**Kick-off: remote control tracked racer kit**

Our customer is a consumer toy brand that has its building kits made under contract. It wants a radio-controlled tracked racer that a child of eight or older builds from pin-and-beam pieces, drives, and takes apart to build something else. It should look like a racer, with cab, bonnet, rear wing and a flag. The handset and USB lead are separate projects.

- **Volume and price:** 100,000 kits a year. The vehicle's pieces should cost no more than US$14 ex works.
- **Building system:** 8.0 mm grid. Pin holes are 4.9 mm with a recess of 6.2 x 0.75 mm. Cross axles are 4.8 mm over the tips with 1.8 mm arms. The child builds without tools.
- **Built size:** within 280 x 185 x 230 mm (length, width, height), including anything that stands out or moves. Under 600 g.
- **Driving:** at least 0.6 m/s unloaded, turning on the spot, up a carpeted 15 degree ramp, and over a 5 mm door strip.
- **Play:** the body gives by at least 8 mm at the tail when pressed by hand, and comes back.
- **Power:** 3.7 V supply. 20 minutes of driving at an average of 4.4 W. Recharged from USB in under 3 hours without taking anything apart.
- **Control:** works with the brand's 2.4 GHz handset at 15 m.
- **Safety:** EN 71 and EN IEC 62115. The battery can be reached only with a tool. A blocked track must not overheat a motor.
- **Use:** indoors, dry, on carpet and hard floors.

Processes and suppliers are open. Please come back with a layout, the loads behind it, and an honest list of what still needs testing.

## Design

## What the driving asks of each track

I plan on 514 g, so 5.0 N of weight. That mass is an estimate.

- **Ramp:** 5.0 x sin 15° = 1.3 N, or 0.65 N a track.
- **Turn on the spot:** with friction of 0.5 and 61 mm of track on the floor, the resisting moment is 0.5 x 5.0 x 61 / 4 = 38 N mm. Over 128 mm between tracks that is 0.3 N each, before the track's own friction.
- **Slip:** 0.5 x 2.5 = about 1.25 N a track. More pull than that is only useful for freeing a jam.

## Where two motors fit

A motor with its gears makes a module 56 mm long, lying across the vehicle. The output faces are 88 mm apart.

| Choice | Option | Result |
|---|---|---|
| Drive | Both modules end to end at the rear | 2 x 56 = 112 mm, 24 mm too long. The vehicle grows from 166 to 190 mm wide, over the 185 limit |
| Drive | One motor and a steering gear | Needs a reversing gear, and something to shift it, to turn on the spot |
| Drive | **One module at the left rear, one at the right front** | Fits, and the right side is the left side turned half round |
| Wheels | All four on the floor, 160 mm contact | Turning takes 0.8 N a track, most of the rated pull |
| Wheels | **End wheels raised 19.2 mm** | Contact is 61 mm and turning takes 0.3 N |
| Track | Moulded rubber belt | One fixed length, of little use in another build |
| Track | **Snap-together links** | Any length, no loose hinge pins |
| Supply | Three AA rechargeables | About 66 g more, which leaves only 20 g for the error of an estimated mass |
| Supply | **One lithium pouch cell** | 14 g |

The half-turn layout also serves the price: one module, one sprocket and one set of side-frame pieces do both sides.

## From 13,000 rpm to a walking pace

The motor is a brushed 130-size can. Each planetary stage has a 10-tooth sun and a 50-tooth ring, so it reduces 6:1. Two stages give 36:1 and 361 rpm. The sprocket moves ten links of 12.13 mm a turn, so the track runs at 0.73 m/s.

- One stage would give a sixth of the pull, about 0.17 N, and fail on the ramp.
- Three stages would give 0.12 m/s.

At 80 % efficiency, the rated 0.7 mN m becomes 0.020 N m at the sprocket. On its 19.6 mm pitch radius that is 1.0 N. The board limits each motor to 1 A, which gives 0.052 N m or 2.6 N, so a track slips before its motor stalls. A PTC cut-out backs this up.

The ring gear is moulded into the case. The output hub, 7.1 mm in a 7.3 mm bore, takes the track's side pull off the planets. The drive axle has a second bearing in a beam just outside the module. At the limit it sees 2.6 N x 16 mm = 42 N mm of bending, about 6 MPa in its cross section.

## A track without a tensioner

The taut path is 448.5 mm, and 37 links make 448.8 mm. The upper run then sags by about 4 mm. With 36 links the chain won't close, and with 38 it hangs some 27 mm. Raised short beams on the idler's half of each side catch the upper run if it is pushed down.

The eight sprockets are one shape in two colours. Every wheel axle runs in two supports.

## Frame and sprung body

Beams are 7.4 x 7.8 mm on the 8 mm grid. Pins are 0.06 mm tight in their holes. Axles are 0.06 mm tight over one pair of arms in a cross hole, so the wall can spring oval and a child can still push them in.

The body turns on a cross axle near the nose and rests on two spring struts with a 10 mm stroke. Each spring has 0.5 mm wire, seven coils and a rate of 0.28 N/mm. It is pressed from 21.5 to 17.2 mm at rest, so it pushes with 1.2 N, and with 4 N at the stop. The stroke swings the body 4.8°, which is about 15 mm at the tail.

## Pieces, materials and processes

At 100,000 kits, and 7.4 million links, moulding is the only sensible way to make the building pieces.

| Pieces | Material | Process and what it asks |
|---|---|---|
| Beams, blocks, sprockets, bushes, connectors | ABS | Injection moulding; 0.6° draft on beams, pockets between holes, slides for crossing holes |
| Pins, axles, track links | Acetal | Injection moulding; springs and slides well; gates sunk on the pins' flats |
| Panels, wing | ABS | Injection moulding; 1.4 mm skins, polished cavities for the panels |
| Gear case, cap, carriers, suns | Acetal | Injection moulding; cap welded on |
| Planets; motor plate | PA6; ABS | Injection moulding |
| Box tub, cover, door; switch slider | ABS; acetal | Injection moulding |
| Strut tube, rod; spring | ABS, acetal; stainless 304 | Injection moulding; coiling |
| Mast; lenses | PA6; clear PC | Injection moulding |
| Flag; cell pad | PET; foam | Die cutting |
| Receiver board | FR4 | Etched and reflowed |

Bought parts are the motors, cell, slide switch, sockets and plugs, screws, the door's brass insert and screw retainer, and the corrugated tube for the mock exhausts.

## Power box and leads

20 minutes at 4.4 W takes 1.47 Wh. A 400 mAh cell at 3.7 V holds 1.48 Wh, so it would fall short as soon as it aged. I use a 550 mAh cell, 7 mm thick instead of 5 mm. It holds 2.04 Wh new and 1.63 Wh when worn to 80 %. It charges in its bay at 0.3 A through a USB-C socket under the box. The door has two hooks and one captive screw, so the cell is reached only with a screwdriver.

Each motor has one 2.4 mm two-core lead, pinched by the module's cap. It arcs under the body to a keyed plug whose grip stands above the box. The cell's leads have slack, so the cell can be laid aside before its plug is pulled. The two exhaust tubes are pushed over pins and bend as the body swings.

## Order of building

The factory supplies the modules, box and struts finished. The child then:

1. pins the struts, posts and cross members round the box;
2. adds the side frames with their modules, and the bumper;
3. fits wheels and tracks, then plugs in the motors;
4. fits the switch handle and exhausts;
5. builds the body, lowers it on, pushes the hinge axle through and pins the struts.

For service, the cell comes out from below. The board comes out only after the body is unpinned. A welded module is replaced whole.

## Check against the brief

- **Size:** met, against 280 x 185 x 230 mm. Width is 166 mm and height about 206 mm. Length is about 244 mm at rest and 252 mm with the struts closed, when the flag leans back.
- **Mass:** 514 g estimated; to be weighed.
- **Grid:** met, with 4.9 mm holes, 6.2 x 0.75 mm recesses and axles of 4.78 mm with 1.84 mm arms.
- **Building without tools:** not shown until push and pull forces are tested.
- **Speed:** 0.73 m/s calculated; to be tested.
- **Turning on the spot:** 1.0 N rated against 0.3 N; to be tested on carpet.
- **Ramp:** 1.0 N against 0.65 N a track; grip and the track's own friction to be tested.
- **Door strip:** met for clearance. The lowest points between the tracks are the two front posts, at 7.4 mm against 5 mm. Grip while climbing is to be tested.
- **Body travel:** met, about 15 mm at the tail against 8 mm. Its return against the hoses' stiffness is to be tested.
- **Looks:** met; cab, bonnet, rear wing and flag are drawn.
- **Supply:** met, one 3.7 V cell.
- **Run time:** met on paper, with 2.04 Wh / 4.4 W = 28 minutes from a new cell and 22 minutes from one worn to 80 %, against 20; to be tested.
- **Charging:** 0.55 Ah / 0.3 A = 1.8 hours plus the final taper; to be tested. The socket is open from below, so nothing is taken apart.
- **Radio range, blocked track, EN 71 and EN IEC 62115:** to be tested. Battery access only by tool is met by the door's screw. At 1 A a blocked motor makes about 1.9 W of heat in its closed module; the PTC must be shown to trip on that, or the board must cut the current. The mast's 3.6 mm tip may need a cap.
- **Price:** not costed; this must be done against US$14 before release. Shared side frames, one sprocket, plastic axles and brushed motors without encoders serve it.

Weak spots still open:

- The track has 0.3 mm of slack over 37 links, so a pitch error of 0.01 mm a link uses it up. The link mould must be corrected after its first shots, or the idler made adjustable.
- The system's fits need moulds held to about 0.02 mm, which the moulder has to confirm.
- Hard acetal links may slip on smooth floors. They would then need rubber studs in their pin holes.
- The nose stands about 23 mm ahead of the bumper, so a wall meets the nose first. The bumper must come forward by 24 mm.
- The struts are preloaded well above the body's weight, so small bumps won't move it.
- Without encoders it may drift off a straight line; the controller needs a trim.
- The radio's 2.8 V signals only just reach the controller's input level on a full cell. The board needs a level shifter.
- The board's two lamps sit deep under their holes and will look dim without light guides.
- The box has no seals, so it suits only the dry indoor use in the brief.

design.py (build123d, millimetres) builds the pieces and their assembly, and ends with product, the parts list, where each made piece names the folder of its shop programs. Part 1 of 3:

FILE: design.py
"""Radio-controlled tracked racer, built from a pin-and-beam kit. x to its right, y forward, z up."""
import math
from contextlib import contextmanager
from functools import cache

from build123d import *


# ---- The building system: beams, pins and cross axles of the common 8 mm standard
PITCH = 8
BEAM_W, BEAM_T = 7.4, 7.8
HOLE_D, RECESS_D, RECESS_DEEP = 4.9, 6.2, 0.75
POCKET_WALL, POCKET_DEEP = 1.2, 2.8
BOSS_D = 7.8  # the wall round a pin hole
DRAFT, SHUT_OFF = 0.6, 6  # degrees: of a wall, and where the steel of one half of a mould shuts on the other
CROSS_D, CROSS_ARM, CROSS_LAND, CROSS_FLARE = 4.72, 1.88, 2.7, 0.15  # cross hole
CROSS_FREE = 4.86  # over its second pair of arms: only the tips of the first pair grip, so the wall springs oval as an axle goes in
AXLE_D, AXLE_ARM = 4.78, 1.84  # tight in a cross hole, running in a round one; the system's fits need moulds held to 0.02
LEAD_IN = 0.3
PIN_D, PIN_BORE = 4.96, 3.0  # a friction pin is 0.06 tight in the waist of its hole
COLLAR_D, COLLAR_T = 5.9, 1.6
COLLAR_FLAT = 0.4  # sinks the gate of a pin
LIP_D, LIP_L = 5.3, 0.55
PIN_FREE = 4.76  # across a long shank, which is oval so that it springs where it has no slot
SLOT_W, SLOT_L = 1.2, 5.6
WINDOW_W, WINDOW_L = 5.7, 1.1  # opening behind a blind pin hole, in which the pin's lips spread
SOCKET_D, SOCKET_L = 7.2, 12  # of a connector
STUD_D, STUD_L = 4.92, 1.8

# ---- Running gear
LINKS, LINK_PITCH, LINK_W, LINK_GAP = 37, 12.13, 38, 1.7
LINK_UNDER, LINK_FLOOR, LINK_TOP, LINK_RIB = 2.0, 3.1, 4.3, 1.1
CHEEK_R, CHEEK_T, CHEEK_X, CHEEK_PLAY = 3.0, 1.4, 2.5, 0.1
CHEEK_SPREAD = 0.75  # room in the next link's plate for an eye's cheek as it springs over the stub
BAR_D, STUB_D, EYE_D = 3.0, 2.4, 2.6
EYE_AT = LINK_PITCH - (EYE_D - STUB_D) / 2  # a pulled stub bears on the far side of its eye
STUB_GRIP, STUB_EDGE, EYE_LAND = 0.6, 0.1, 0.3  # a square-ended stub rides up a ramp in the next link's cheek and snaps into a closed eye
TEETH, TOOTH_D, TOOTH_W, TOOTH_EDGE, NOTCH_R, FLANK = 10, 41, 4.4, 0.5, 1.8, 25
DRUM_D, DRUM_W, DRUM_WALL, DISH_D, WEB_T, WEB_R = 30, 15.2, 1.2, 23.6, 2.0, 0.6
PITCH_R = LINK_PITCH / 2 / math.sin(math.pi / TEETH)
TRACK_X, END_Y = 64, 80
LEG_AT, LEG_HOLES, LEG_STEP = 2, 4, (0.6, -0.8)  # the corner of a wheel's leg on the rail, and the 3-4-5 slope of the system's bent beam
ROAD_Y, DROP = (LEG_AT + (LEG_HOLES - 1) * LEG_STEP[0]) * PITCH, (1 - LEG_HOLES) * LEG_STEP[1] * PITCH
NOTCH_AT = PITCH_R - BAR_D / 2 - 0.02 + NOTCH_R  # a notch seats its bar on the pitch circle
ROAD_Z = PITCH_R + LINK_TOP
AXLE_Z = ROAD_Z + DROP

MIN, MAX = (Align.CENTER, Align.CENTER, Align.MIN), (Align.CENTER, Align.CENTER, Align.MAX)


def polar(r, degrees):
    return r * math.cos(math.radians(degrees)), r * math.sin(math.radians(degrees))


def cross(d, arm, free=None):
    """The section of a cross axle or cross hole; free: over the arms along y, where they are the longer pair."""
    with BuildSketch() as section:
        for turn, across in ((0, d), (90, free or d)):
            with BuildSketch():
                Rectangle(d + 1, arm, rotation=turn)
                Circle(across / 2, mode=Mode.INTERSECT)
    return section.sketch


def turned(points):
    """A solid of revolution about z through (radius, z) points."""
    with BuildPart() as part:
        with BuildSketch(Plane.XZ) as outline:
            Polygon(*points, align=None)
        revolve(outline.sketch, Axis.Z)
    return part.part


@cache
def pin_hole(length=BEAM_T, d=HOLE_D):
    """The room of a pin hole along z, with a recess at each mouth."""
    top, seat = length / 2, length / 2 - RECESS_DEEP
    half = [(d / 2 + 0.05, seat), (RECESS_D / 2 - 0.02, seat), (RECESS_D / 2, top + 0.1), (0, top + 0.1)]
    return turned([(d / 2, 0)] + half + [(r, -z) for r, z in reversed(half)])


@cache
def cross_socket(deep=PITCH):
    """The room of a cross hole that enters at z = 0 and runs up z: a flared mouth leads to the straight land that grips."""
    mouth = max(deep - CROSS_LAND, 2 * LEAD_IN)
    flare = math.degrees(math.atan2(CROSS_FLARE, mouth))
    with BuildPart() as room:
        for turn, d in ((0, CROSS_D), (90, CROSS_FREE)):
            with BuildPart():
                with BuildSketch(Plane.XY.offset(mouth)) as arm:
                    Rectangle(CROSS_D + 1, CROSS_ARM, rotation=turn)
                extrude(arm.sketch, deep - mouth)
                extrude(arm.sketch, mouth + 0.1, dir=(0, 0, -1), taper=-flare)
                add(turned([(0, -0.1), (CROSS_D / 2 + CROSS_FLARE, -0.1), (d / 2, mouth), (d / 2, deep), (0, deep)]), mode=Mode.INTERSECT)
    return room.part


@cache
def cross_hole(length=BEAM_T):
    """The room of a cross hole along z, open at both ends."""
    with BuildPart() as room:
        for turn in (0, 180):
            add(Rot(turn, 0, 0) * Pos(0, 0, -length / 2) * cross_socket(length / 2))
    return room.part


@cache
def pockets(span=PITCH):
    """The pockets that core a beam out from both faces, between two holes that lie span apart."""
    with BuildSketch() as outline:
        Rectangle(span - 3, BEAM_W - 2 * POCKET_WALL)
        with GridLocations(span, 0, 2, 1):
            Circle(BOSS_D / 2, mode=Mode.SUBTRACT)
        if span == PITCH:
            Rectangle(PITCH, 2.6, mode=Mode.SUBTRACT)
    with BuildPart() as room:
        for way in (1, -1):
            extrude(Pos(0, 0, way * BEAM_T / 2) * outline.sketch, POCKET_DEEP, dir=(0, 0, -way), taper=1.5)
    return room.solids()


def row(count, start=(0, 0), step=(1, 0)):
    return [(start[0] + k * step[0], start[1] + k * step[1]) for k in range(count)]


def beam(runs, crosses=()):
    """A flat beam along runs of holes, given in pitches. The holes in crosses take an axle."""
    runs = [[Vector(*hole) * PITCH for hole in run] for run in runs]
    pairs = [(a, b) for run in runs for a, b in zip(run, run[1:])]
    holes = {(round(p.X, 3), round(p.Y, 3)) for run in runs for p in run}
    keyed = {(round(x * PITCH, 3), round(y * PITCH, 3)) for x, y in crosses}
    between = lambda a, b: Location((a + b) / 2, math.degrees(math.atan2((b - a).Y, (b - a).X)))
    with BuildPart() as part:
        for run in runs:
            with BuildSketch() as outline:
                with Locations(between(run[0], run[-1])):
                    SlotCenterToCenter((run[-1] - run[0]).length, BEAM_W) if len(run) > 1 else Circle(BEAM_W / 2)
            extrude(outline.sketch, BEAM_T / 2, both=True, taper=DRAFT)
        rooms = [Pos(*hole) * (cross_hole() if hole in keyed else pin_hole()) for hole in sorted(holes)]
        rooms += [between(a, b) * room for a, b in pairs for room in pockets(round((b - a).length, 2))]
        add(rooms, mode=Mode.SUBTRACT)
    return part.part


# ---- Where the body, the bonnet and their pivots lie
HINGE, BODY_HINGE, BODY_TILT = (10, 4), (14, -1), 6  # on the chassis's grid and on the body's; nose down
LINK_FOOT, BONNET_LINK, FRONT_LINK = (8, -1), 47, 5  # the bonnet's rear link: its hole in the body and its slope; the bonnet's hole for the front link
CHASSIS = Pos(0, 0, AXLE_Z)
TURNED = Rot(0, 0, 180) * CHASSIS  # the right side repeats the left, turned half round
SPRUNG = CHASSIS * Pos(0, *(PITCH * v for v in HINGE))
BODY = SPRUNG * Rot(-BODY_TILT, 0, 0) * Pos(0, *(-PITCH * v for v in BODY_HINGE))  # from the corner hole of the cab pillars


def corner(a, b, opposite):
    """The angle between the sides a and b of a triangle."""
    return math.degrees(math.acos((a * a + b * b - opposite * opposite) / (2 * a * b)))


def bearing(start, end):
    return math.degrees(math.atan2(end[1] - start[1], end[0] - start[0]))


BONNET_REAR = tuple(a + b for a, b in zip(LINK_FOOT, polar(2, BONNET_LINK)))
BONNET_TURN = bearing(BONNET_REAR, BODY_HINGE) + corner(FRONT_LINK, math.dist(BONNET_REAR, BODY_HINGE), 1)
FRONT_LINK_TURN = bearing(BODY_HINGE, [a + b for a, b in zip(BONNET_REAR, polar(FRONT_LINK, BONNET_TURN))])
BONNET = BODY * Pos(0, *(PITCH * v for v in BONNET_REAR)) * Rot(BONNET_TURN, 0, 0)


def point(frame, layer, i, j):
    """A place on a frame's grid: layers count to the right, i forward, j up."""
    return (frame * Pos(layer * PITCH, i * PITCH, j * PITCH)).position


# Flat beams: their runs of holes, in pitches
RUNS = {f"beam_{holes}": [row(holes)] for holes in (1, 2, 3, 4, 5, 6, 7, 9, 11, 13)} | {
    "angle_3x5": [row(5), row(3, step=(0, 1))],
    "angle_2x4": [row(4), row(2, step=(0, 1))],
    "block_2x3": [row(3), row(3, (0, 1)), row(2, step=(0, 1)), row(2, (1, 0), (0, 1)), row(2, (2, 0), (0, 1))],
    "bent_beam": [row(LEG_HOLES, step=(-1, 0)), row(LEG_HOLES, step=LEG_STEP)],
}


def make_beam_1():
    return beam(RUNS["beam_1"])


def make_beam_2():
    return beam(RUNS["beam_2"])


def make_beam_3():
    return beam(RUNS["beam_3"])


def make_beam_4():
    return beam(RUNS["beam_4"])


def make_beam_5():
    return beam(RUNS["beam_5"])


def make_beam_6():
    return beam(RUNS["beam_6"])


def make_beam_7():
    return beam(RUNS["beam_7"])


def make_beam_9():
    return beam(RUNS["beam_9"])


def make_beam_11():
    return beam(RUNS["beam_11"])


def make_beam_13():
    return beam(RUNS["beam_13"])


def make_angle_3x5():
    return beam(RUNS["angle_3x5"])


def make_angle_2x4():
    return beam(RUNS["angle_2x4"])


def make_block_2x3():
    return beam(RUNS["block_2x3"])


def make_bent_beam():
    return beam(RUNS["bent_beam"])


def make_crank():
    """A beam of two holes, of which the second takes an axle."""
    return beam(RUNS["beam_2"], crosses=[(1, 0)])


def blind_hole(deep=PITCH - 0.9):
    """The room of a pin hole that enters at z = 0 and runs up z."""
    return turned([(0, -0.1), (RECESS_D / 2 + 0.02, -0.1), (RECESS_D / 2, 0.1 + RECESS_DEEP), (HOLE_D / 2 + 0.05, 0.1 + RECESS_DEEP), (HOLE_D / 2, deep), (0, deep)])


def window(deep):
    """The room behind a blind pin hole, raised along z from a parting at the origin; its short side lies along x."""
    with BuildPart() as room:
        with BuildSketch():
            Rectangle(WINDOW_L, WINDOW_W)
        extrude(amount=deep, taper=-DRAFT)
    return room.part


WINDOW_AT = PITCH - 1 + WINDOW_L / 2


def cross_member(length):
    """A beam along x with holes along z, and a pin hole in each end."""
    end = length * PITCH / 2
    with BuildPart() as member:
        with BuildSketch():
            RectangleRounded(2 * end - 0.2, BEAM_W + 0.2, 0.5)
        extrude(amount=BEAM_T / 2, both=True, taper=DRAFT)
        with GridLocations(PITCH, 0, length - 2, 1):
            add(pin_hole(), mode=Mode.SUBTRACT)
        with GridLocations(PITCH, 0, length - 3, 1):
            add(pockets(), mode=Mode.SUBTRACT)
        for way in (1, -1):
            add(Plane((way * end, 0, 0), z_dir=(-way, 0, 0)) * blind_hole(), mode=Mode.SUBTRACT)
            for turn in (0, 180):
                add(Pos(way * (end - WINDOW_AT), 0, 0) * Rot(turn, 0, 0) * window(BEAM_T), mode=Mode.SUBTRACT)
    return member.part


def make_cross_member_7():
    return cross_member(7)


def axle(length):
    """A cross axle along z, its length in pitches."""
    half, r = length * PITCH / 2 - 0.1, AXLE_D / 2
    with BuildPart() as part:
        extrude(cross(AXLE_D, AXLE_ARM), half, both=True)
        add(turned([(0, -half), (r - 0.7, -half), (r + 0.1, 0.8 - half), (r + 0.1, half - 0.8), (r - 0.7, half), (0, half)]), mode=Mode.INTERSECT)
    return part.part


def stub(length=1):
    """The end of a cross axle, from z = 0 down."""
    return axle(2 * length).split(Plane.XY, Keep.BOTTOM)


AXLES = {"axle_2": 2, "axle_3": 3, "axle_5": 5, "axle_6": 6, "axle_9": 9, "drive_axle": 5.5, "stop_axle": 5.5}


def make_axle_2():
    return axle(AXLES["axle_2"])


def make_axle_3():
    return axle(AXLES["axle_3"])


def make_axle_5():
    return axle(AXLES["axle_5"])


def make_axle_6():
    return axle(AXLES["axle_6"])


def make_axle_9():
    return axle(AXLES["axle_9"])


def make_drive_axle():
    return axle(AXLES["drive_axle"])


STOP_AT = (AXLES["stop_axle"] / 2 - 1) * PITCH - 0.25


def make_stop_axle():
    """Its collar lies one pitch from the upper end, in the recess of a beam."""
    with BuildPart() as part:
        add(axle(AXLES["stop_axle"]))
        with Locations((0, 0, STOP_AT)):
            Cylinder(COLLAR_D / 2, 1)
    return part.part


def shank(length):
    """One side of a pin, from its collar along z. Its lips are crescents, so that they pass the hole when the slot closes."""
    end, r = length * PITCH - 0.15, PIN_D / 2
    lip = end - LIP_L
    with BuildPart() as part:
        add(turned([(0, 0), (r, 0), (r, lip - 0.1), (LIP_D / 2, lip), (LIP_D / 2, lip + 0.05), (r - 0.15, end), (0, end)]))
        with BuildSketch() as crescents:
            SlotOverall(LIP_D + 0.04, PIN_D + 0.02)
        extrude(crescents.sketch, end, mode=Mode.INTERSECT)
        if length > 1:
            with BuildSketch() as relief:
                Circle(LIP_D / 2)
                SlotOverall(PIN_D + 0.02, PIN_FREE, mode=Mode.SUBTRACT)
            extrude(relief.sketch, (length - 0.5) * PITCH, mode=Mode.SUBTRACT)
        with BuildSketch(Plane.XZ) as slot:
            with Locations((0, end)):
                SlotOverall(2 * SLOT_L, SLOT_W, rotation=90)
        extrude(slot.sketch, LIP_D, both=True, mode=Mode.SUBTRACT)
    return part.part


def pin_bore(length):
    """The hollow of a pin, widening from its collar along z."""
    end = length * PITCH
    return turned([(0, 0), (PIN_BORE / 2 - end * math.tan(math.radians(DRAFT)), 0), (PIN_BORE / 2, end), (0, end)])


# Pins: pitches of shank above the collar, and below it a shank, a stud, nothing (a head) or pitches of cross axle
PINS = {"pin": (1, "shank"), "long_pin": (2, "shank"), "stud_pin": (1, "stud"), "axle_pin": (1, 1), "long_axle_pin": (2, 1), "roof_pin": (2, 0.5), "pivot_pin": (1, 3), "strut_pin": (2, "head")}


def pin(above, below):
    """A friction pin along z with its collar at the origin."""
    with BuildPart() as part:
        add(shank(above))
        with BuildSketch() as collar:
            Circle(COLLAR_D / 2)
            if below != "head":
                with Locations((-COLLAR_FLAT, 0)):
                    Rectangle(COLLAR_D, 2 * COLLAR_D, mode=Mode.INTERSECT)
        extrude(collar.sketch, COLLAR_T / 2, both=below == "shank")
        if below == "shank":
            add(shank(1), rotation=(180, 0, 0))
        if below == "stud":
            add(turned([(0, 0), (STUD_D / 2, 0), (STUD_D / 2, LEAD_IN - STUD_L), (STUD_D / 2 - LEAD_IN, -STUD_L), (0, -STUD_L)]))
        add(pin_bore(above), mode=Mode.SUBTRACT)
        if isinstance(below, str):
            add(pin_bore(1), rotation=(180, 0, 0), mode=Mode.SUBTRACT)
        else:
            add(stub(below))
    return part.part


def make_pin():
    return pin(*PINS["pin"])


def make_long_pin():
    return pin(*PINS["long_pin"])


def make_axle_pin():
    return pin(*PINS["axle_pin"])


def make_long_axle_pin():
    return pin(*PINS["long_axle_pin"])


def make_roof_pin():
    return pin(*PINS["roof_pin"])


def make_stud_pin():
    return pin(*PINS["stud_pin"])


def make_pivot_pin():
    return pin(*PINS["pivot_pin"])


def make_strut_pin():
    return pin(*PINS["strut_pin"])


def sleeve(length):
    """A round sleeve along z that grips a cross axle."""
    r, top = BEAM_W / 2, length / 2
    with BuildPart() as part:
        half = [(r, top - 1.8), (r - 0.15, top - 1.6), (r, top - 1.4)] * (length > 6) + [(r, top - LEAD_IN), (r - LEAD_IN, top), (0, top)]
        add(turned(half + [(a, -z) for a, z in reversed(half)]))
        add(cross_hole(length), mode=Mode.SUBTRACT)
    return part.part


BUSH_L = 7.7


def make_bush():
    return sleeve(BUSH_L)


def make_half_bush():
    return sleeve(BUSH_L - PITCH / 2)


def make_axle_joiner():
    return sleeve(BUSH_L + PITCH)


def make_cross_block():
    """A cross hole along z at the origin, and a pin hole along y one pitch along x."""
    with BuildPart() as block:
        with BuildSketch():
            Circle(BEAM_W / 2)
            Rectangle(PITCH + BEAM_W / 2 + 1, BEAM_W, align=(Align.MIN, Align.CENTER))
        extrude(amount=BEAM_T / 2, both=True, taper=DRAFT)
        with BuildSketch(Plane.XZ):
            with Locations((0, 0)):
                SlotCenterToCenter(2 * PITCH, BEAM_T - 0.1)
        extrude(amount=PITCH, both=True, mode=Mode.INTERSECT)
        add(cross_hole(), mode=Mode.SUBTRACT)
        add(Pos(PITCH, 0, 0) * Rot(90, 0, 0) * pin_hole(), mode=Mode.SUBTRACT)
    return block.part


def make_cross_block_3():
    """Two cross holes along z, and a pin hole along y between them."""
    with BuildPart() as block:
        with BuildSketch():
            SlotCenterToCenter(2 * PITCH, BEAM_W)
        extrude(amount=BEAM_T / 2, both=True, taper=DRAFT)
        with GridLocations(2 * PITCH, 0, 2, 1):
            add(cross_hole(), mode=Mode.SUBTRACT)
        add(pin_hole(), rotation=(90, 0, 0), mode=Mode.SUBTRACT)
    return block.part


def socket_room():
    """The room of a connector's axle socket, along x."""
    return Pos(SOCKET_L - 0.1, 0, 0) * Rot(0, -90, 0) * cross_socket()


def connector(ways, room):
    """A pin hole along z, and an axle socket in each of these directions."""
    r, end = SOCKET_D / 2, SOCKET_L - 0.1
    with BuildPart() as part:
        with BuildSketch():
            Circle(BEAM_W / 2)
        extrude(amount=BEAM_T / 2, both=True, taper=DRAFT)
        for way in ways:
            add(Rot(0, 0, way) * Rot(0, 90, 0) * turned([(0, 1.8), (1.5, 1.8), (r, 4.3), (r, end - LEAD_IN), (r - LEAD_IN, end), (0, end)]))
        for way in ways:
            add(Rot(0, 0, way) * room, mode=Mode.SUBTRACT)
        add(pin_hole(), mode=Mode.SUBTRACT)
    return part.part


def make_connector():
    return connector([0], socket_room())


ANGLE_WAYS, BRIDGES = [0, 135], (PITCH / 2, 6.6, 9.3, SOCKET_L + 1)


def bridged_rooms():
    """An axle socket along x in three lengths, open below, above and below, so that the two halves of a mould form it."""
    # No slide runs at a slant
    rooms, r, lean = [], CROSS_D / 2, SOCKET_D * math.tan(math.radians(SHUT_OFF))
    for x0, x1, way in zip(BRIDGES, BRIDGES[1:], (-1, 1, -1)):
        with BuildPart() as room:
            with BuildSketch(Plane.YZ):
                add(cross(CROSS_D, CROSS_ARM, CROSS_FREE))
                half = [(r - 0.1, 0), (r - 0.1, CROSS_ARM / 2), (r + 0.1, 1.8), (SOCKET_D / 2, 2.6), (SOCKET_D / 2 + 0.1, SOCKET_D)]
                Polygon(*[(y, way * z) for y, z in half + [(-y, z) for y, z in reversed(half)]][::way], align=None)
            extrude(amount=2 * SOCKET_L)
            with BuildSketch(Plane.XZ):
                first = lean if x0 > BRIDGES[0] else 0.1
                Polygon(*[(x, way * z) for x, z in [(x0 + first, -SOCKET_D), (x1 - lean, -SOCKET_D), (x1 + lean, SOCKET_D), (x0 - first, SOCKET_D)]][::way], align=None)
            extrude(amount=SOCKET_D, both=True, mode=Mode.INTERSECT)
        rooms.append(room.part)
    return rooms


def make_angle_connector():
    return connector(ANGLE_WAYS, Part() + bridged_rooms())


def link_plate():
    """The outline of a track link's plate, notched for the cheeks of its neighbours."""
    inner, notch = CHEEK_X + CHEEK_T, CHEEK_PLAY + CHEEK_T + CHEEK_SPREAD
    with BuildSketch() as outline:
        with Locations((0, LINK_PITCH / 2)):
            RectangleRounded(LINK_W, LINK_PITCH - LINK_GAP, 0.6)
        with Locations((0, LINK_PITCH)):
            Rectangle(2 * (inner + CHEEK_PLAY), 2 * (CHEEK_R + 0.4), mode=Mode.SUBTRACT)
        with GridLocations(2 * inner + notch, 0, 2, 1):
            Rectangle(notch, 2 * CHEEK_R, mode=Mode.SUBTRACT)
        Rectangle(2 * inner, 2 * CHEEK_R - 1)
    return outline.sketch


def eye_ramps():
    """The room of the ramps on which a stub spreads the cheeks, from above or below; they end short of the eye."""
    face, land = CHEEK_X + CHEEK_T + CHEEK_PLAY, EYE_D / 2 + EYE_LAND
    with BuildPart() as room:
        with BuildSketch(Plane.XZ.offset(-EYE_AT)):
            for way in (1, -1):
                half = [(face, land), (face + STUB_GRIP, CHEEK_R), (face + STUB_GRIP, 2 * LINK_TOP)]
                Polygon(*[(x, way * z) for x, z in half + [(-x, z) for x, z in reversed(half)]][::way], align=None)
        extrude(amount=EYE_D / 2, both=True)
    return room.solids()


def make_track_link():
    """Hinges along x at y = 0 (bar and stubs) and y = EYE_AT (eyes); the tread faces +z."""
    inner, middle, long = CHEEK_X + CHEEK_T, LINK_PITCH / 2, LINK_PITCH - LINK_GAP
    outer = inner + CHEEK_PLAY
    with BuildPart() as link:
        extrude(Pos(0, 0, LINK_UNDER) * link_plate(), LINK_TOP - LINK_UNDER)
        with BuildSketch(Plane.XY.offset(LINK_FLOOR)) as tread:
            for side in (1, -1):
                with Locations((side * (PITCH + LINK_W / 2 - 2) / 2, middle)):
                    with GridLocations(0, (long - LINK_RIB) / 2, 1, 2):
                        Rectangle(LINK_W / 2 - 2 - PITCH, (long - 3 * LINK_RIB) / 2)
            with Locations((0, middle - 0.2)):
                Rectangle(2 * PITCH, 3.6)
            with Locations((0, 1.2)):
                Rectangle(2 * (inner - LINK_RIB), 2.6)
            with Locations((PITCH, middle), (-PITCH, middle)):
                Circle(BOSS_D / 2, mode=Mode.SUBTRACT)
        extrude(tread.sketch, LINK_TOP, mode=Mode.SUBTRACT)
        with BuildSketch(Plane.XZ) as bevels:
            for side in (1, -1):
                Polygon(*[(side * (LINK_W / 2 + x), LINK_TOP + z) for x, z in [(-1.3, 0), (0, -1.3), (0, 0)]][::side], align=None)
        extrude(bevels.sketch, -LINK_PITCH, mode=Mode.SUBTRACT)
        with BuildSketch(Plane.YZ) as nose:
            Polygon((-0.5, LINK_TOP), (-CHEEK_R, LINK_TOP), (-CHEEK_R, LINK_FLOOR - 0.4), align=None)
        extrude(nose.sketch, inner, both=True, mode=Mode.SUBTRACT)
        with Locations((PITCH, middle), (-PITCH, middle)):
            Cylinder(HOLE_D / 2, 2 * LINK_TOP + 1, mode=Mode.SUBTRACT)
            with Locations((0, 0, LINK_TOP)):
                Cylinder(RECESS_D / 2, 2 * RECESS_DEEP, mode=Mode.SUBTRACT)
        with BuildSketch(Plane.YZ) as bar_cheek:
            Circle(CHEEK_R - 0.5)
            Polygon((-2.5, 0), (0, -2.5), (3.5, -1.5), (middle, 0.5), (middle, LINK_UNDER), (-2.5, LINK_UNDER), align=None)
        with BuildSketch(Plane.YZ) as eye_cheek:
            with Locations((LINK_PITCH, 0)):
                Circle(CHEEK_R)
            Polygon((CHEEK_R + 1, LINK_UNDER), (CHEEK_R + 1, 0), (LINK_PITCH - 1, -2.8), (LINK_PITCH - 1, LINK_UNDER), align=None)
            with Locations((EYE_AT, 0)):
                Circle(EYE_D / 2, mode=Mode.SUBTRACT)
        for x in (CHEEK_X, -inner):
            extrude(Pos(x, 0, 0) * bar_cheek.sketch, CHEEK_T, dir=(1, 0, 0))
        for x in (outer, -outer - CHEEK_T):
            extrude(Pos(x, 0, 0) * eye_cheek.sketch, CHEEK_T, dir=(1, 0, 0))
        for x in (inner, -outer):  # the cheeks are one where they lie side by side
            extrude(Pos(x, 0, 0) * (bar_cheek.sketch & eye_cheek.sketch), CHEEK_PLAY, dir=(1, 0, 0))
        with BuildSketch(Plane.YZ) as bar:
            Circle(BAR_D / 2)
            Rectangle(BAR_D, LINK_UNDER, align=(Align.CENTER, Align.MIN))
        extrude(bar.sketch, CHEEK_X, both=True)
        tip, r = outer + STUB_GRIP, STUB_D / 2
        add(turned([(0, -tip), (r - STUB_EDGE, -tip), (r, STUB_EDGE - tip), (r, tip - STUB_EDGE), (r - STUB_EDGE, tip), (0, tip)]), rotation=(0, 90, 0))
        add(eye_ramps(), mode=Mode.SUBTRACT)
    return link.part


def make_sprocket():
    """Axis z, a notch toward +x."""
    with BuildPart() as wheel:
        with BuildSketch() as rim:
            Circle(TOOTH_D / 2)
            Circle(DRUM_D / 2 - 0.5, mode=Mode.SUBTRACT)
            foot = Vector(*polar(NOTCH_R - 0.01, 90 + FLANK))
            head = foot + Vector(*polar(2.5, FLANK))
            with PolarLocations(NOTCH_AT, TEETH):
                Circle(NOTCH_R, mode=Mode.SUBTRACT)
                Polygon((foot.X, -foot.Y), (head.X, -head.Y), (head.X, head.Y), (foot.X, foot.Y), align=None, mode=Mode.SUBTRACT)
        extrude(rim.sketch, TOOTH_W / 2, both=True)
        chamfer([edge for edge in wheel.edges().filter_by(GeomType.CIRCLE) if edge.radius > PITCH_R], TOOTH_EDGE)
        lean = math.tan(math.radians(1)) * DRUM_W / 2
        half = [(DRUM_D / 2 - lean, DRUM_W / 2), (DRUM_D / 2 - DRUM_WALL + lean, DRUM_W / 2), (DRUM_D / 2 - DRUM_WALL, WEB_T / 2),
                (DISH_D / 2, WEB_T / 2), (DISH_D / 2 - lean, BEAM_T / 2), (0, BEAM_T / 2)]
        drum = turned([(DRUM_D / 2, 0), *half, *[(r, -z) for r, z in reversed(half)]])
        with BuildPart() as web:
            add(drum)
            fillet(web.edges().filter_by(GeomType.CIRCLE).filter_by(lambda edge: math.isclose(abs(edge.center().Z), WEB_T / 2)), WEB_R)
        with BuildSketch() as windows:
            Circle(DISH_D / 2 - DRUM_WALL)
            Circle(BEAM_W / 2 + 0.2, mode=Mode.SUBTRACT)
            with PolarLocations(PITCH, 3):
                Circle(BOSS_D / 2, mode=Mode.SUBTRACT)
                Rectangle(2 * PITCH, 4, mode=Mode.SUBTRACT)
        for way in (1, -1):
            extrude(Pos(0, 0, way * BEAM_T / 2) * windows.sketch, BEAM_T / 2, dir=(0, 0, -way), taper=DRAFT, mode=Mode.SUBTRACT)
        with PolarLocations(PITCH, 3):
            add(pin_hole(), mode=Mode.SUBTRACT)
        add(cross_hole(), mode=Mode.SUBTRACT)
    return wheel.part


WHEELS = [(END_Y, AXLE_Z), (ROAD_Y, ROAD_Z), (-ROAD_Y, ROAD_Z), (-END_Y, AXLE_Z)]


def track_hinges(first):
    """The hinges of one track as (y, z), down round the front wheel; first: the angle from the top at which one sits on that wheel.
    The upper run sags by what the links leave over."""
    ramp = math.degrees(math.atan2(DROP, END_Y - ROAD_Y))
    arc = lambda centre, a, b: [complex(*centre) + complex(*polar(PITCH_R, a + (b - a) * k / 200)) for k in range(201)]
    along = lambda a, b: (a * b.conjugate()).real

    def laid(sag):
        leave = math.degrees(4 * sag / (2 * END_Y))
        wraps = [(90 - first, ramp - 90), (ramp - 90, -90), (-90, -90 - ramp), (-90 - ramp, -270 - leave)]
        path = [p for centre, (a, b) in zip(WHEELS, wraps) for p in arc(centre, a, b)]
        again = arc(WHEELS[0], 90 + leave, ramp - 90)
        path += [path[-1] + (again[0] - path[-1]) * k / 50 - 4j * sag * k / 50 * (1 - k / 50) for k in range(1, 50)] + again
        hinges, k = [path[0]], 0
        for _ in range(LINKS):
            while abs(path[k + 1] - hinges[-1]) < LINK_PITCH:
                k += 1
            start, way = path[k] - hinges[-1], (path[k + 1] - path[k]) / abs(path[k + 1] - path[k])
            hinges.append(path[k] + way * (math.sqrt(along(start, way) ** 2 - abs(start) ** 2 + LINK_PITCH ** 2) - along(start, way)))
        return hinges
    low, high = 0.0, 12.0
    for _ in range(16):
        hinges = laid(sag := (low + high) / 2)
        low, high = (sag, high) if along(hinges[-1] - hinges[0], hinges[1] - hinges[0]) > 0 else (low, sag)
    return [(p.real, p.imag) for p in hinges[:-1]]


# ---- Panels and trim
SKIN, SCOOP_R = 1.4, 3.9
PANEL_IN = 2.5 * PITCH + 0.1  # the panels begin outside the second layer from the middle one
# Sections of a skin: station, height at the inner edge, place and height at the outer edge, bulge
NOSE_SECTIONS = [(-8, 3.4, 45, -6.5, 2.6), (12, 4.0, 45, -5.6, 2.4), (50, 5.2, 38, -0.4, 1.4), (92, 6.2, 30, 4.2, 0.5)]
NOSE_PLAN = [(PANEL_IN, -2), (44, -2), (44, 11), (29, 87), (PANEL_IN, 87)]
NOSE_PINS = (2, 4)
ROOF_SECTIONS = [(-6, 27.8, 37, 21.6, 1.7), (16, 27.8, 33, 24.0, 1.3), (38, 27.8, 28.5, 26.0, 0.6)]
ROOF_PLAN = [(PANEL_IN, -3.6), (36, -3.6), (27.5, 36), (PANEL_IN, 36)]
ROOF_PINS = (2, 3)
CAB_PLAN = [(-4.3, 6.2), (-4.3, 27.7), (-29, 27.2), (-46, 9.5), (-46, 4.3), (-20.3, 4.3), (-19.3, 6.2)]
CAB_SECTION = [(3.5, 35.9), (17, 33.6), (28.5, 24.5)]  # height and distance from the middle
CAB_PINS, CAB_EYE = ((-3, 1), (-5, 1)), (-2, 3)
WING_SPAN, WING_REAR = 11 * PITCH - 0.2, (-2 * PITCH, PITCH)  # the rear rail, from the front one
WING_SKIN = [(3.2, 2.4), (-5.5, 9.6), (-16, 11.7)]
WING_SLOT, WING_HOLES = (12, 36), (2, 3, 4)
WING_WEB = (1.4, 5.4)  # joins the round end of a front rail to the boss beside it
MAST_D, MAST_L, MAST_LEAN = 3.6, 91, 22
FLAG_L, FLAG_H, FLAG_SLEEVE, FLAG_T, FLAG_WRAP, FLAG_BELOW, FLAG_TURN = 26, 18, 11, 0.3, 300, 6, 104
HOSE_D, HOSE_ROOT, HOSE_WALL, HOSE_PITCH, HOSE_CUFF = 7.1, 5.8, 0.4, 2.25, 7.5  # corrugated tube NW 4.5, bore 5
HOSE_FOOT, HOSE_HEAD = (1, -5, 1.5), (2, 4, -1)  # the pin on the box's ledge; the connector under the body
LAMP_SWEEP, LENS_D, LENS_T = 180 - ANGLE_WAYS[1], 7.8, 3.2


def dome(sections, down=0):
    """What lies under a skin that is lofted along y, lowered by down."""
    with BuildPart() as part:
        for y, top, x, edge, bulge in sections:
            inner, outer = (PANEL_IN - 1, top - down), (x, edge - down)
            with BuildSketch(Plane.XZ.offset(-y)):
                with BuildLine():
                    ThreePointArc(inner, ((inner[0] + x) / 2, (top + edge) / 2 + bulge - down), outer)
                    Polyline(outer, (x, -30), (inner[0], -30), inner)
                make_face()
        loft()
    return part.part


def plan(points, rounds):
    """A panel's outline, with the corners of these numbers rounded."""
    with BuildSketch() as outline:
        Polygon(*points, align=None)
        for number, radius in rounds.items():
            fillet(outline.vertices().sort_by_distance((*points[number], 0))[0], radius)
    return outline.sketch


def pad(x0, y0, x1, y1):
    with BuildSketch() as outline:
        with Locations((x0, y0)):
            Rectangle(x1 - x0, y1 - y0, align=Align.MIN)
    return outline.sketch


def prism(outline):
    with BuildPart() as part:
        extrude(outline, 60, both=True)
    return part.part


def raised(outline, low, high):
    """An outline raised from one height to another, narrowing by the draft."""
    with BuildPart() as part:
        extrude(Pos(0, 0, low) * outline, abs(high - low), dir=(0, 0, math.copysign(1, high - low)), taper=DRAFT)
    return part.part


def hanging_boss(y, z, end):
    """A boss along x for a hole at (y, z), from a panel's inner edge up into its skin."""
    r, lean = BEAM_W / 2, 0.12
    with BuildPart() as part:
        with BuildSketch(Plane.YZ.offset(PANEL_IN)):
            with Locations((y, z)):
                Circle(r)
                Polygon((-r, 0), (r, 0), (r + lean, 8), (-r - lean, 8), align=None)
        extrude(amount=end - PANEL_IN + 1)
        with BuildSketch(Plane.XZ.offset(-y)):
            Polygon((end, z - r - 0.1), (end + 2, z - r - 0.1), (end + 2, z + 9), (end + 0.2, z + 9), align=None)
        extrude(amount=PITCH, both=True, mode=Mode.SUBTRACT)
    return part.part


def nose_plan():
    return plan(NOSE_PLAN, {3: 4.2, 4: 3})


@cache
def make_right_nose_panel():
    """On the bonnet's grid: tapered, with two holes to the rear and an upright one."""
    with BuildPart() as panel:
        add(dome(NOSE_SECTIONS))
        add(dome(NOSE_SECTIONS, SKIN), mode=Mode.SUBTRACT)
        add(prism(nose_plan()), mode=Mode.INTERSECT)
        with BuildPart(mode=Mode.PRIVATE) as under:
            with BuildSketch(Plane.XZ.offset(2)):
                Polygon((PANEL_IN, -3.7), (PANEL_IN + 1.3, -3.7), (PANEL_IN + 1.45, 8), (PANEL_IN, 8), align=None)
            extrude(amount=-(NOSE_PINS[-1] + 0.4) * PITCH - 2)
            for station in NOSE_PINS:
                add(hanging_boss(station * PITCH, 0, PANEL_IN + PITCH + 1))
            with BuildSketch(Plane.XZ.offset(2)):
                with Locations((4.5 * PITCH + 0.1, -PITCH)):
                    SlotCenterToCenter(PITCH, BEAM_W)
            extrude(amount=-6.4)
            with BuildSketch(Plane.YZ.offset(3.5 * PITCH + 0.5)):
                Polygon((-2, -PITCH), (4.4, -PITCH), (4.55, 6), (-2, 6), align=None)
            extrude(amount=2 * PITCH - 0.8)
            with BuildSketch(Plane.XZ.offset(2)):
                Polygon((3.5 * PITCH + 0.5, -PITCH), (3.5 * PITCH + 0.35, 6), (3.5 * PITCH + 2, 6), align=None)
            extrude(amount=-6.4)
            add(Pos(5 * PITCH, PITCH, 0) * turned([(0, -11.9), (3.6, -11.9), (3.7, -7.4), (SCOOP_R + 1.1, -6.2), (SCOOP_R + 1.25, 2), (0, 2)]))
            add(dome(NOSE_SECTIONS, SKIN / 2), mode=Mode.INTERSECT)
            add(prism(nose_plan()), mode=Mode.INTERSECT)
        add(under.part)
        for room in nose_rear_rooms() + nose_side_rooms():
            add(room, mode=Mode.SUBTRACT)
        add(nose_eye_room(), mode=Mode.SUBTRACT)
    return panel.part


def nose_eye_room():
    """The upright hole of a nose panel, and the scoop that leads to it."""
    return Pos(5 * PITCH, PITCH, 0) * turned([(0, -12), (HOLE_D / 2, -12), (HOLE_D / 2 + 0.08, -4.8), (SCOOP_R, -4.8), (SCOOP_R + 0.12, 5), (0, 5)])


def nose_rear_rooms():
    """The two holes in a nose panel's wide end, and the recess above them."""
    seat = RECESS_DEEP + 0.1
    hole = turned([(0, 0), (RECESS_D / 2, 0), (RECESS_D / 2 - 0.02, seat), (HOLE_D / 2 + 0.05, seat), (HOLE_D / 2, 5.4), (0, 5.4)])
    rooms = [Plane((x * PITCH + 0.1, -2.1, -PITCH), z_dir=(0, 1, 0)) * hole for x in (4, 5)]
    with BuildPart() as recess:
        with BuildSketch(Plane.XZ.offset(2.1)):
            Polygon((29.8, -4.2), (39.6, -4.2), (35, -1.4), (29.8, 0.7), align=None)
        extrude(amount=-5, taper=DRAFT)
    return rooms + [recess.part]


def nose_side_rooms():
    return [Pos(PANEL_IN, station * PITCH, 0) * Rot(0, 90, 0) * cross_socket(BEAM_T) for station in NOSE_PINS]


def make_left_nose_panel():
    return mirror(make_right_nose_panel(), Plane.YZ)


def roof_plan():
    return plan(ROOF_PLAN, {1: 1.5, 2: 3.6, 3: 3})


def roof_side_rooms():
    return [Pos(PANEL_IN, i * PITCH, 3 * PITCH) * Rot(0, 90, 0) * cross_socket(BEAM_T / 2) for i in ROOF_PINS]


@cache
def make_right_roof_panel():
    """On the body's grid."""
    with BuildPart() as panel:
        add(dome(ROOF_SECTIONS))
        add(dome(ROOF_SECTIONS, SKIN), mode=Mode.SUBTRACT)
        add(prism(roof_plan()), mode=Mode.INTERSECT)
        with BuildPart(mode=Mode.PRIVATE) as under:
            with BuildSketch(Plane.XZ.offset(2)):
                Polygon((PANEL_IN, 20.4), (PANEL_IN + 1.3, 20.4), (PANEL_IN + 1.45, 30), (PANEL_IN, 30), align=None)
            extrude(amount=-4 * PITCH - 2)
            for i in ROOF_PINS:
                add(hanging_boss(i * PITCH, 3 * PITCH, PANEL_IN + PITCH / 2 + 1.2))
            add(dome(ROOF_SECTIONS, SKIN / 2), mode=Mode.INTERSECT)
        add(under.part)
        add(roof_side_rooms(), mode=Mode.SUBTRACT)
    return panel.part


def make_left_roof_panel():
    return mirror(make_right_roof_panel(), Plane.YZ)


def cab_dome(down=0):
    """What lies inside a cab panel's skin, moved in by down."""
    with BuildPart() as part:
        with BuildSketch(Plane.XZ):
            with BuildLine():
                low, middle, high = [(x - down * (1 + 0.5 * k * k / 4), z) for k, (z, x) in enumerate(CAB_SECTION)]
                ThreePointArc(low, middle, high)
                Polyline(high, (10, high[1]), (10, low[1]), low)
            make_face()
        extrude(amount=7 * PITCH)
    return part.part


def cab_prism():
    return Plane.YZ * prism(plan(CAB_PLAN, {0: 1, 1: 1.5, 2: 10, 3: 4, 4: 2.5, 5: 1}))


def cab_eye_room():
    """The eye of a cab panel, and the scoop that leads to it."""
    eye = turned([(0, -1), (HOLE_D / 2, -1), (HOLE_D / 2 + 0.07, 5), (SCOOP_R, 5), (SCOOP_R + 0.2, 16), (0, 16)])
    return Plane((PANEL_IN, CAB_EYE[0] * PITCH, CAB_EYE[1] * PITCH), z_dir=(1, 0, 0)) * eye


@cache
def make_right_cab_panel():
    """On the body's grid: a curved sail with two cross sockets and an eye."""
    with BuildPart() as panel:
        add(cab_dome())
        add(cab_dome(SKIN), mode=Mode.SUBTRACT)
        add(cab_prism(), mode=Mode.INTERSECT)
        with BuildPart(mode=Mode.PRIVATE) as bosses:
            for i, j in (*CAB_PINS, CAB_EYE):
                r = SCOOP_R + 1.1 if (i, j) == CAB_EYE else 3.25
                add(Plane((PANEL_IN, i * PITCH, j * PITCH), z_dir=(1, 0, 0)) * turned([(0, 0), (r, 0), (r + 0.3, 16), (0, 16)]))
            add(cab_dome(SKIN / 2), mode=Mode.INTERSECT)
            add(cab_prism(), mode=Mode.INTERSECT)
        add(bosses.part)
        for i, j in CAB_PINS:
            mouth = Pos(PANEL_IN, i * PITCH, j * PITCH) * Rot(0, 90, 0)
            add([mouth * cross_socket(), mouth * turned([(0, PITCH), (1.2, PITCH), (1.1, 12), (0, 12)])], mode=Mode.SUBTRACT)
        add(cab_eye_room(), mode=Mode.SUBTRACT)
    return panel.part


def make_left_cab_panel():
    return mirror(make_right_cab_panel(), Plane.YZ)


def wing_section(down=0):
    """What lies under the wing's skin, lowered by down, seen along the span."""
    front, middle, rear = [(y - down * lean, z - down * (1 - lean / 2)) for (y, z), lean in zip(WING_SKIN, (0.8, 0.4, 0))]
    with BuildSketch(Plane.YZ) as section:
        with BuildLine():
            ThreePointArc(front, middle, rear)
            Polyline(rear, (rear[0], 0), (front[0], 0), front)
        make_face()
    return section.sketch


def wing_rear_rooms():
    return [Plane((k * PITCH, WING_REAR[0] - PITCH / 2, WING_REAR[1]), z_dir=(0, 1, 0)) * blind_hole(PITCH - 1.5) for k in range(-4, 5)]


def wing_end_rooms(way):
    return [Plane((way * (WING_SPAN / 2 + 0.1), y, z), z_dir=(-way, 0, 0)) * blind_hole() for y, z in ((0, 0), WING_REAR)]


def wing_slots():
    """The two openings in the wing's skin, over the holes of its front rails; their rear edges lean."""
    inner, outer = WING_SLOT
    rear, high = -0.6 - BEAM_W / 2, 1.5 * PITCH
    with BuildPart() as slots:
        with BuildSketch(Plane.YZ):
            Polygon((rear, BEAM_T / 2), (PITCH, BEAM_T / 2), (PITCH, BEAM_T / 2 + high), (rear - high * math.tan(math.radians(SHUT_OFF)), BEAM_T / 2 + high), align=None)
        extrude(amount=outer + 1, both=True)
        add([raised(pad(x, -PITCH, x + outer - inner, 2 * PITCH), 2 * PITCH, BEAM_T / 2) for x in (inner, -outer)], mode=Mode.INTERSECT)
    return slots.solids()


def make_wing():
    """Span along x; the origin lies between the two short front rails, whose holes stand upright."""
    half, (slot_in, slot_out), (rear_y, rear_z) = WING_SPAN / 2, WING_SLOT, WING_REAR
    r, top = BEAM_W / 2 + 0.15, BEAM_T / 2
    with BuildPart() as wing:
        extrude(wing_section(), half, both=True)
        with BuildPart(mode=Mode.PRIVATE) as hollow:
            extrude(wing_section(SKIN), half, both=True)
            for x in (slot_in - SKIN, -half - 1):
                add(raised(pad(x, -r - 0.3, x + half + 1 - slot_in + SKIN, PITCH), 2 * PITCH, 0), mode=Mode.SUBTRACT)
        add(hollow.part, mode=Mode.SUBTRACT)
        add(wing_slots(), mode=Mode.SUBTRACT)
        with BuildSketch(Plane.XY.offset(top)):
            with GridLocations(slot_in + slot_out, 0, 2, 1):
                RectangleRounded(slot_out - slot_in + 1, 2 * r - 0.1, 0.4)
        extrude(amount=top, dir=(0, 0, -1), taper=-1)
        with BuildSketch():
            with GridLocations(slot_in + slot_out, 0, 2, 1):
                SlotOverall(slot_out - slot_in - 0.2, 2 * r - 0.1)
        extrude(amount=top, dir=(0, 0, -1), taper=1)
        add([raised(centred((way * (slot_out - 0.5), 0), *WING_WEB), 0, -top) for way in (1, -1)])
        with BuildSketch(Plane.YZ):
            with Locations(WING_REAR):
                Polygon((3.85, -3.7), (3.95, 3), (0, 3.7), (-3.2, 3.7), (-3.85, 3), (-3.9, 0), (-3.85, -3), (-3.2, -3.7), align=None)
        extrude(amount=slot_out, both=True)
        for way in (1, -1):
            with BuildSketch(Plane.YZ.offset(way * slot_out)):
                with Locations((0, 0), WING_REAR):
                    Circle(r)
                Polygon((rear_y, rear_z - 1), (-3, rear_z - 1.6), (-3, rear_z - 0.5), (-8, rear_z + 1.8), (rear_y, rear_z + 3), align=None)
            extrude(amount=way * (half - slot_out))
            for room in wing_end_rooms(way):
                add(room, mode=Mode.SUBTRACT)
        with Locations(*[(way * k * PITCH, 0) for way in (1, -1) for k in WING_HOLES]):
            add(pin_hole(), mode=Mode.SUBTRACT)
        for room in wing_rear_rooms():
            add(room, mode=Mode.SUBTRACT)
    return wing.part


def make_mast():
    """Along z; the cross end reaches one pitch under the origin."""
    r = MAST_D / 2
    with BuildPart() as mast:
        add(turned([(0, 0), (AXLE_D / 2, 0), (AXLE_D / 2, 0.6), (r, 2), (r, MAST_L - 0.5), (r - 0.5, MAST_L), (0, MAST_L)]))
        add(stub())
    return mast.part


FLAG_R = MAST_D / 2 + 0.03


def make_flag():
    """A film, lying along +x from a sleeve round the z axis; its upper edge is at z = 0."""
    with BuildPart() as flag:
        with BuildSketch(Plane.YZ):
            with Locations((-FLAG_R - FLAG_T, -FLAG_SLEEVE)):
                Rectangle(FLAG_T, FLAG_SLEEVE, align=Align.MIN)
        revolve(axis=Axis((0, 0, 0), (0, 0, -1)), revolution_arc=FLAG_WRAP)
        with BuildSketch(Plane.XZ.offset(FLAG_R)):
            Polygon(*FLAG_OUTLINE, align=None)
        extrude(amount=FLAG_T)
    return flag.part


FLAG_OUTLINE = [(0, 0), (0, -FLAG_SLEEVE), (4, -FLAG_SLEEVE), (6, -FLAG_H), (FLAG_L, -FLAG_H), (FLAG_L, 0)]


def hose_ends(side):
    """Where a hose stands on its pin's collar, x toward its other end; and the connector that takes that end, turned to face it."""
    foot, hub = (point(frame, side * layer, i, j) for frame, (layer, i, j) in ((CHASSIS, HOSE_FOOT), (BODY, HOSE_HEAD)))
    stand, up = Plane(foot + (0, 0, COLLAR_T / 2), (hub.X - foot.X, hub.Y - foot.Y, 0), (0, 0, 1)), Plane(BODY).z_dir
    return Location(stand), Location(Plane(hub, up.cross(stand.y_dir), up))


def hose_line(longer=0):
    """A hose's centre line: up from its foot, round one bend, and straight over the upper pin."""
    foot, socket = hose_ends(1)
    end = Plane(foot.inverse() * socket * Pos(SOCKET_L + COLLAR_T / 2, 0, 0))
    back, knee = end.x_dir, end.origin + end.x_dir * HOSE_CUFF
    radius = knee.X / (1 + back.Z)
    rise = knee.Z + radius * back.X
    with BuildLine() as line:
        Line((0, 0, -longer), (0, 0, rise))
        TangentArc((0, 0, rise), knee, tangent=(0, 0, 1))
        Line(knee, end.origin - back * longer)
    return line.wire()

def hose_body(inset=0, longer=0):
    """What a hose's outer face encloses, or its inner one; the third rib from each end takes a pin's lips."""
    line, root = hose_line(), HOSE_ROOT / 2 - inset
    gaps = round(line.length / HOSE_PITCH) - 2
    with BuildPart() as rib:
        with BuildSketch(Plane.XZ):
            half = HOSE_PITCH / 2 - 0.1 - 0.8 * inset
            with BuildLine():
                ThreePointArc((root - 0.3, -half), (HOSE_D / 2 - inset, 0), (root - 0.3, half))
                Polyline((root - 0.3, half), (0, half), (0, -half), (root - 0.3, -half))
            make_face()
        revolve(axis=Axis.Z)
    with BuildPart() as body:
        with BuildSketch(Plane.XY.offset(-longer)):
            Circle(root)
        sweep(path=hose_line(longer))
        stations = [(HOSE_PITCH + k * (line.length - 2 * HOSE_PITCH) / gaps) / line.length for k in range(gaps + 1)]
        add([Plane(line @ s, (0, -1, 0), line % s) * rib.part for s in stations])
    return body.part


def make_hose():
    """A mock exhaust: a length of corrugated tube, bent as it is pushed over a pin at each end."""
    with BuildPart() as hose:
        add(hose_body())
        add(hose_body(HOSE_WALL, longer=1), mode=Mode.SUBTRACT)
    return hose.part


def make_lens():
    """A clear round plate with a stud; its hollow back at z = 0 presses on a stud pin."""
    r = LENS_D / 2
    with BuildPart() as lens:
        add(turned([(HOLE_D / 2 + 0.2, 0), (r, 0), (r - 0.04, LENS_T - LEAD_IN), (r - LEAD_IN, LENS_T), (2.4, LENS_T), (2.38, LENS_T + STUD_L - LEAD_IN), (2.1, LENS_T + STUD_L),
                    (0, LENS_T + STUD_L), (0, LENS_T + 0.3), (1.2, LENS_T + 0.3), (1.25, 2), (HOLE_D / 2 - 0.01, 2), (HOLE_D / 2 - 0.01, 0.2)]))
    return lens.part


# ---- Spring struts
STRUT_FOOT, STRUT_HEAD = (-5, 1), (-1, 0)  # on the chassis and on the body
STRUT_TRAVEL = 10
EYE_HOLE, TUBE_D, TUBE_TOP, TUBE_BORE, ROD_D, ROD_TIP, ROD_COLLAR = 5.16, 7.2, 22.5, 4.25, 4.0, 14.6, 4.8
BARB_AT, BARB, BARB_W = ROD_TIP + 3.5, 0.45, 2.0
SPRING_D, SPRING_WIRE, SPRING_COILS, SPRING_FREE = 7, 0.5, 7, 21.5
STRUT = point(BODY, 0, *STRUT_HEAD) - point(CHASSIS, 0, *STRUT_FOOT)
STRUT_L = STRUT.length
SPRING_L = STRUT_L - ROD_COLLAR - TUBE_TOP
STRUT_ARMS = PITCH * math.dist(HINGE, STRUT_FOOT), PITCH * math.dist(BODY_HINGE, STRUT_HEAD)
BODY_SWING = corner(*STRUT_ARMS, STRUT_L) - corner(*STRUT_ARMS, STRUT_L - STRUT_TRAVEL)


def tube_rooms():
    """The bore of a strut's tube, and the slot in which the rod's barbs run."""
    floor = ROD_TIP - STRUT_TRAVEL
    bore = Rot(0, 90, 0) * turned([(0, floor), (TUBE_BORE / 2 - 0.06, floor), (TUBE_BORE / 2 + 0.08, TUBE_TOP - 0.5), (TUBE_BORE / 2 + 0.5, TUBE_TOP), (0, TUBE_TOP)])
    with BuildPart() as slot:
        with Locations((BARB_AT, 0, 0)):
            Box(BARB_AT - floor - 1, TUBE_D + 1, BARB_W + 0.4, align=(Align.MAX, Align.CENTER, Align.CENTER))
    return bore, slot.part


def make_strut_tube():
    """Its eye lies along z at the origin, the tube along x."""
    r = TUBE_D / 2
    with BuildPart() as tube:
        with BuildSketch():
            Circle(BEAM_W / 2 + 0.1)
        extrude(amount=BEAM_T / 2 - 0.1, both=True, taper=DRAFT)
        add(Rot(0, 90, 0) * turned([(0, 1), (2.2, 1), (r, 3.4), (r, TUBE_TOP), (0, TUBE_TOP)]))
        add(pin_hole(), mode=Mode.SUBTRACT)
        for room in tube_rooms():
            add(room, mode=Mode.SUBTRACT)
    return tube.part


def make_strut_rod():
    """Its eye lies along z at the origin, the split rod along -x."""
    r, tip, barb = ROD_D / 2, STRUT_L - ROD_TIP, STRUT_L - BARB_AT
    with BuildPart() as rod:
        with BuildSketch():
            Circle(BEAM_W / 2 + 0.1)
        extrude(amount=BEAM_T / 2 - 0.1, both=True, taper=DRAFT)
        add(Rot(0, -90, 0) * turned([(0, 1), (r, 1), (r, ROD_COLLAR - 1.2), (TUBE_D / 2, ROD_COLLAR - 1), (TUBE_D / 2, ROD_COLLAR), (r, ROD_COLLAR), (r, tip - 0.5), (r - 0.5, tip), (0, tip)]))
        with BuildSketch():
            reach = TUBE_BORE / 2 + BARB
            Polygon((-barb, reach), (-barb - 0.6, reach), (0.5 - tip, r - 0.3), (0.5 - tip, 0.3 - r), (-barb - 0.6, -reach), (-barb, -reach), align=None)
        extrude(amount=BARB_W / 2, both=True)
        with BuildSketch():
            with Locations((-tip, 0)):
                SlotOverall(28, 1.4)
        extrude(amount=r + 1, both=True, mode=Mode.SUBTRACT)
        add(pin_hole(d=EYE_HOLE), mode=Mode.SUBTRACT)
    return rod.part


def make_strut_spring():
    with BuildPart() as spring:
        Cylinder(SPRING_D / 2, SPRING_L, align=MIN)
        Cylinder(SPRING_D / 2 - SPRING_WIRE, SPRING_L, align=MIN, mode=Mode.SUBTRACT)
    return spring.part


# ---- Bought units: the 130-size motor and the slide switch
DC_MOTOR_D = 20.1  # can diameter
DC_MOTOR_FLATS = [15.1]  # thickness over the can's flats; none if it is round
DC_MOTOR_BODY = 25  # length of the can and its end cap
DC_MOTOR_CAP = 5  # length of the end cap
DC_MOTOR_TABS = 3  # length of the terminals behind it
DC_MOTOR_SHAFT = 2  # shaft diameter, round
DC_MOTOR_SHAFT_L = 9  # shaft's end from the front
DC_MOTOR_BOSS = 6.1  # boss round the shaft, diameter
DC_MOTOR_BOSS_H = 1.6  # boss height
DC_MOTOR_SCREWS = []  # threads in the front from the middle, along x; none if it is clamped
DC_MOTOR_THREAD = 0  # their thread
DC_MOTOR_VENTS = []  # cooling windows in the can, height; none if closed


def dc_motor_helper(width, top, length):
    with BuildSketch(Plane.XY.offset(top)) as outline:
        Circle(width / 2)
        for flats in DC_MOTOR_FLATS:
            Rectangle(width + 1, flats + width - DC_MOTOR_D, mode=Mode.INTERSECT)
    return extrude(outline.sketch, -length)


def make_dc_motor_motor():
    top = Align.CENTER, Align.CENTER, Align.MAX
    with BuildPart() as motor:
        add(dc_motor_helper(DC_MOTOR_D, 0, DC_MOTOR_BODY - DC_MOTOR_CAP))
        fillet(motor.faces().sort_by(Axis.Z)[-1].edges(), 0.9)  # the can is drawn from sheet
        add(dc_motor_helper(DC_MOTOR_D - 1, DC_MOTOR_CAP - DC_MOTOR_BODY, DC_MOTOR_CAP))  # plastic end cap
        Cylinder(DC_MOTOR_BOSS / 2, DC_MOTOR_BOSS_H, align=(Align.CENTER, Align.CENTER, Align.MIN))
        Cylinder(DC_MOTOR_SHAFT / 2 + 0.02, 2 * DC_MOTOR_BOSS_H + 2, mode=Mode.SUBTRACT)
        with Locations((0, 0, -DC_MOTOR_BODY)):
            Cylinder(DC_MOTOR_BOSS / 2, DC_MOTOR_TABS / 2, align=top)  # rear bearing
        with Locations((-DC_MOTOR_D * 0.33, 0, -DC_MOTOR_BODY), (DC_MOTOR_D * 0.33, 0, -DC_MOTOR_BODY)):
            Box(0.4, DC_MOTOR_D * 0.1, DC_MOTOR_TABS, align=top)  # terminals
        for x in DC_MOTOR_SCREWS:
            with Locations((x, 0, 0)):
                Cylinder(DC_MOTOR_THREAD / 2, 6, mode=Mode.SUBTRACT)
        for high in DC_MOTOR_VENTS:
            with Locations((0, DC_MOTOR_D / 2, -high), (0, -DC_MOTOR_D / 2, -high)):
                Box(DC_MOTOR_D * 0.35, 4, high, mode=Mode.SUBTRACT)
    return motor.part


def make_dc_motor_shaft():
    with BuildPart() as shaft:
        with Locations((0, 0, -DC_MOTOR_BOSS_H - 0.9)):
            Cylinder(DC_MOTOR_SHAFT / 2, DC_MOTOR_SHAFT_L + DC_MOTOR_BOSS_H + 0.9, align=(Align.CENTER, Align.CENTER, Align.MIN))
        chamfer(shaft.edges().group_by(Axis.Z)[-1], 0.2)
    return shaft.part


SLIDE_SWITCH_L = 11.6  # body length along the travel
SLIDE_SWITCH_W = 4  # body width
SLIDE_SWITCH_H = 5  # body height, along the lever
SLIDE_SWITCH_TURN = 0  # 0: lever up from the board, 90: lever level with the board
SLIDE_SWITCH_MID = 2.5  # height of the body's middle above the board
SLIDE_SWITCH_LEVER = 4  # how far the lever stands out
SLIDE_SWITCH_LEVER_X = 2.5  # lever size along the travel
SLIDE_SWITCH_LEVER_Y = 2  # lever size across
SLIDE_SWITCH_TRAVEL = 2.5  # travel from one position to the next
SLIDE_SWITCH_WAYS = 2  # positions
SLIDE_SWITCH_PINS = [[-2.5, 0], [0, 0], [2.5, 0]]  # pins' places on the board, x and y
SLIDE_SWITCH_PEGS = []  # x of the frame's solder legs, if it has them
SLIDE_SWITCH_PIN = 0.6  # pin width


def make_slide_switch_body():
    run = SLIDE_SWITCH_TRAVEL * (SLIDE_SWITCH_WAYS - 1)
    with BuildPart() as body:
        with Locations(Location((0, 0, SLIDE_SWITCH_MID), (SLIDE_SWITCH_TURN, 0, 0))):
            Box(SLIDE_SWITCH_L - 0.4, SLIDE_SWITCH_W - 0.4, SLIDE_SWITCH_H)  # base
            with Locations((0, 0, 0.4)):
                Box(SLIDE_SWITCH_L, SLIDE_SWITCH_W, SLIDE_SWITCH_H - 0.8)  # steel frame folded round it
            with Locations((0, 0, SLIDE_SWITCH_H / 2)):
                Box(SLIDE_SWITCH_LEVER_X + run + 0.2, SLIDE_SWITCH_LEVER_Y + 0.2, 2, mode=Mode.SUBTRACT)
        with Locations(*[(x, y, -1.2) for x, y in SLIDE_SWITCH_PINS]):
            Box(SLIDE_SWITCH_PIN, 0.4, 4)
        for x in SLIDE_SWITCH_PEGS:
            with Locations((x, 0, -1)):
                Box(0.3, 1.1, 4)
    return body.part


def make_slide_switch_lever():
    with BuildPart() as lever:  # drawn at the -x end of its travel
        with Locations(Location((-SLIDE_SWITCH_TRAVEL * (SLIDE_SWITCH_WAYS - 1) / 2, 0, SLIDE_SWITCH_MID), (SLIDE_SWITCH_TURN, 0, 0))):
            with Locations((0, 0, SLIDE_SWITCH_H / 2 - 0.95)):
                Box(SLIDE_SWITCH_LEVER_X, SLIDE_SWITCH_LEVER_Y, SLIDE_SWITCH_LEVER + 0.95, align=(Align.CENTER, Align.CENTER, Align.MIN))
    return lever.part


# ---- Motor module: z runs from the output face into it, x fore and aft, y up
MODULE_L, MODULE_W, MODULE_H, MODULE_WALL, SEAM = 7 * PITCH, 3 * PITCH - 0.2, 28.4, 1.3, 6 * PITCH
# Half sections of the module, eight-sided: the upper corner of a side, and the outer corner of the top
NECK = (9.7, 9.0), (9.0, 9.7)
WAIST = (11.1, 8.3), (5.0, 13.6)
BARREL = (MODULE_W / 2, 8.7), (5.6, MODULE_H / 2)
RIM = (MODULE_W / 2, 7.4), (4.6, MODULE_H / 2)
CAP_LAND, CAP_LOW = 0.8, 12.1  # the cap's top and bottom run on from the seam, and then slope down to its pin holes
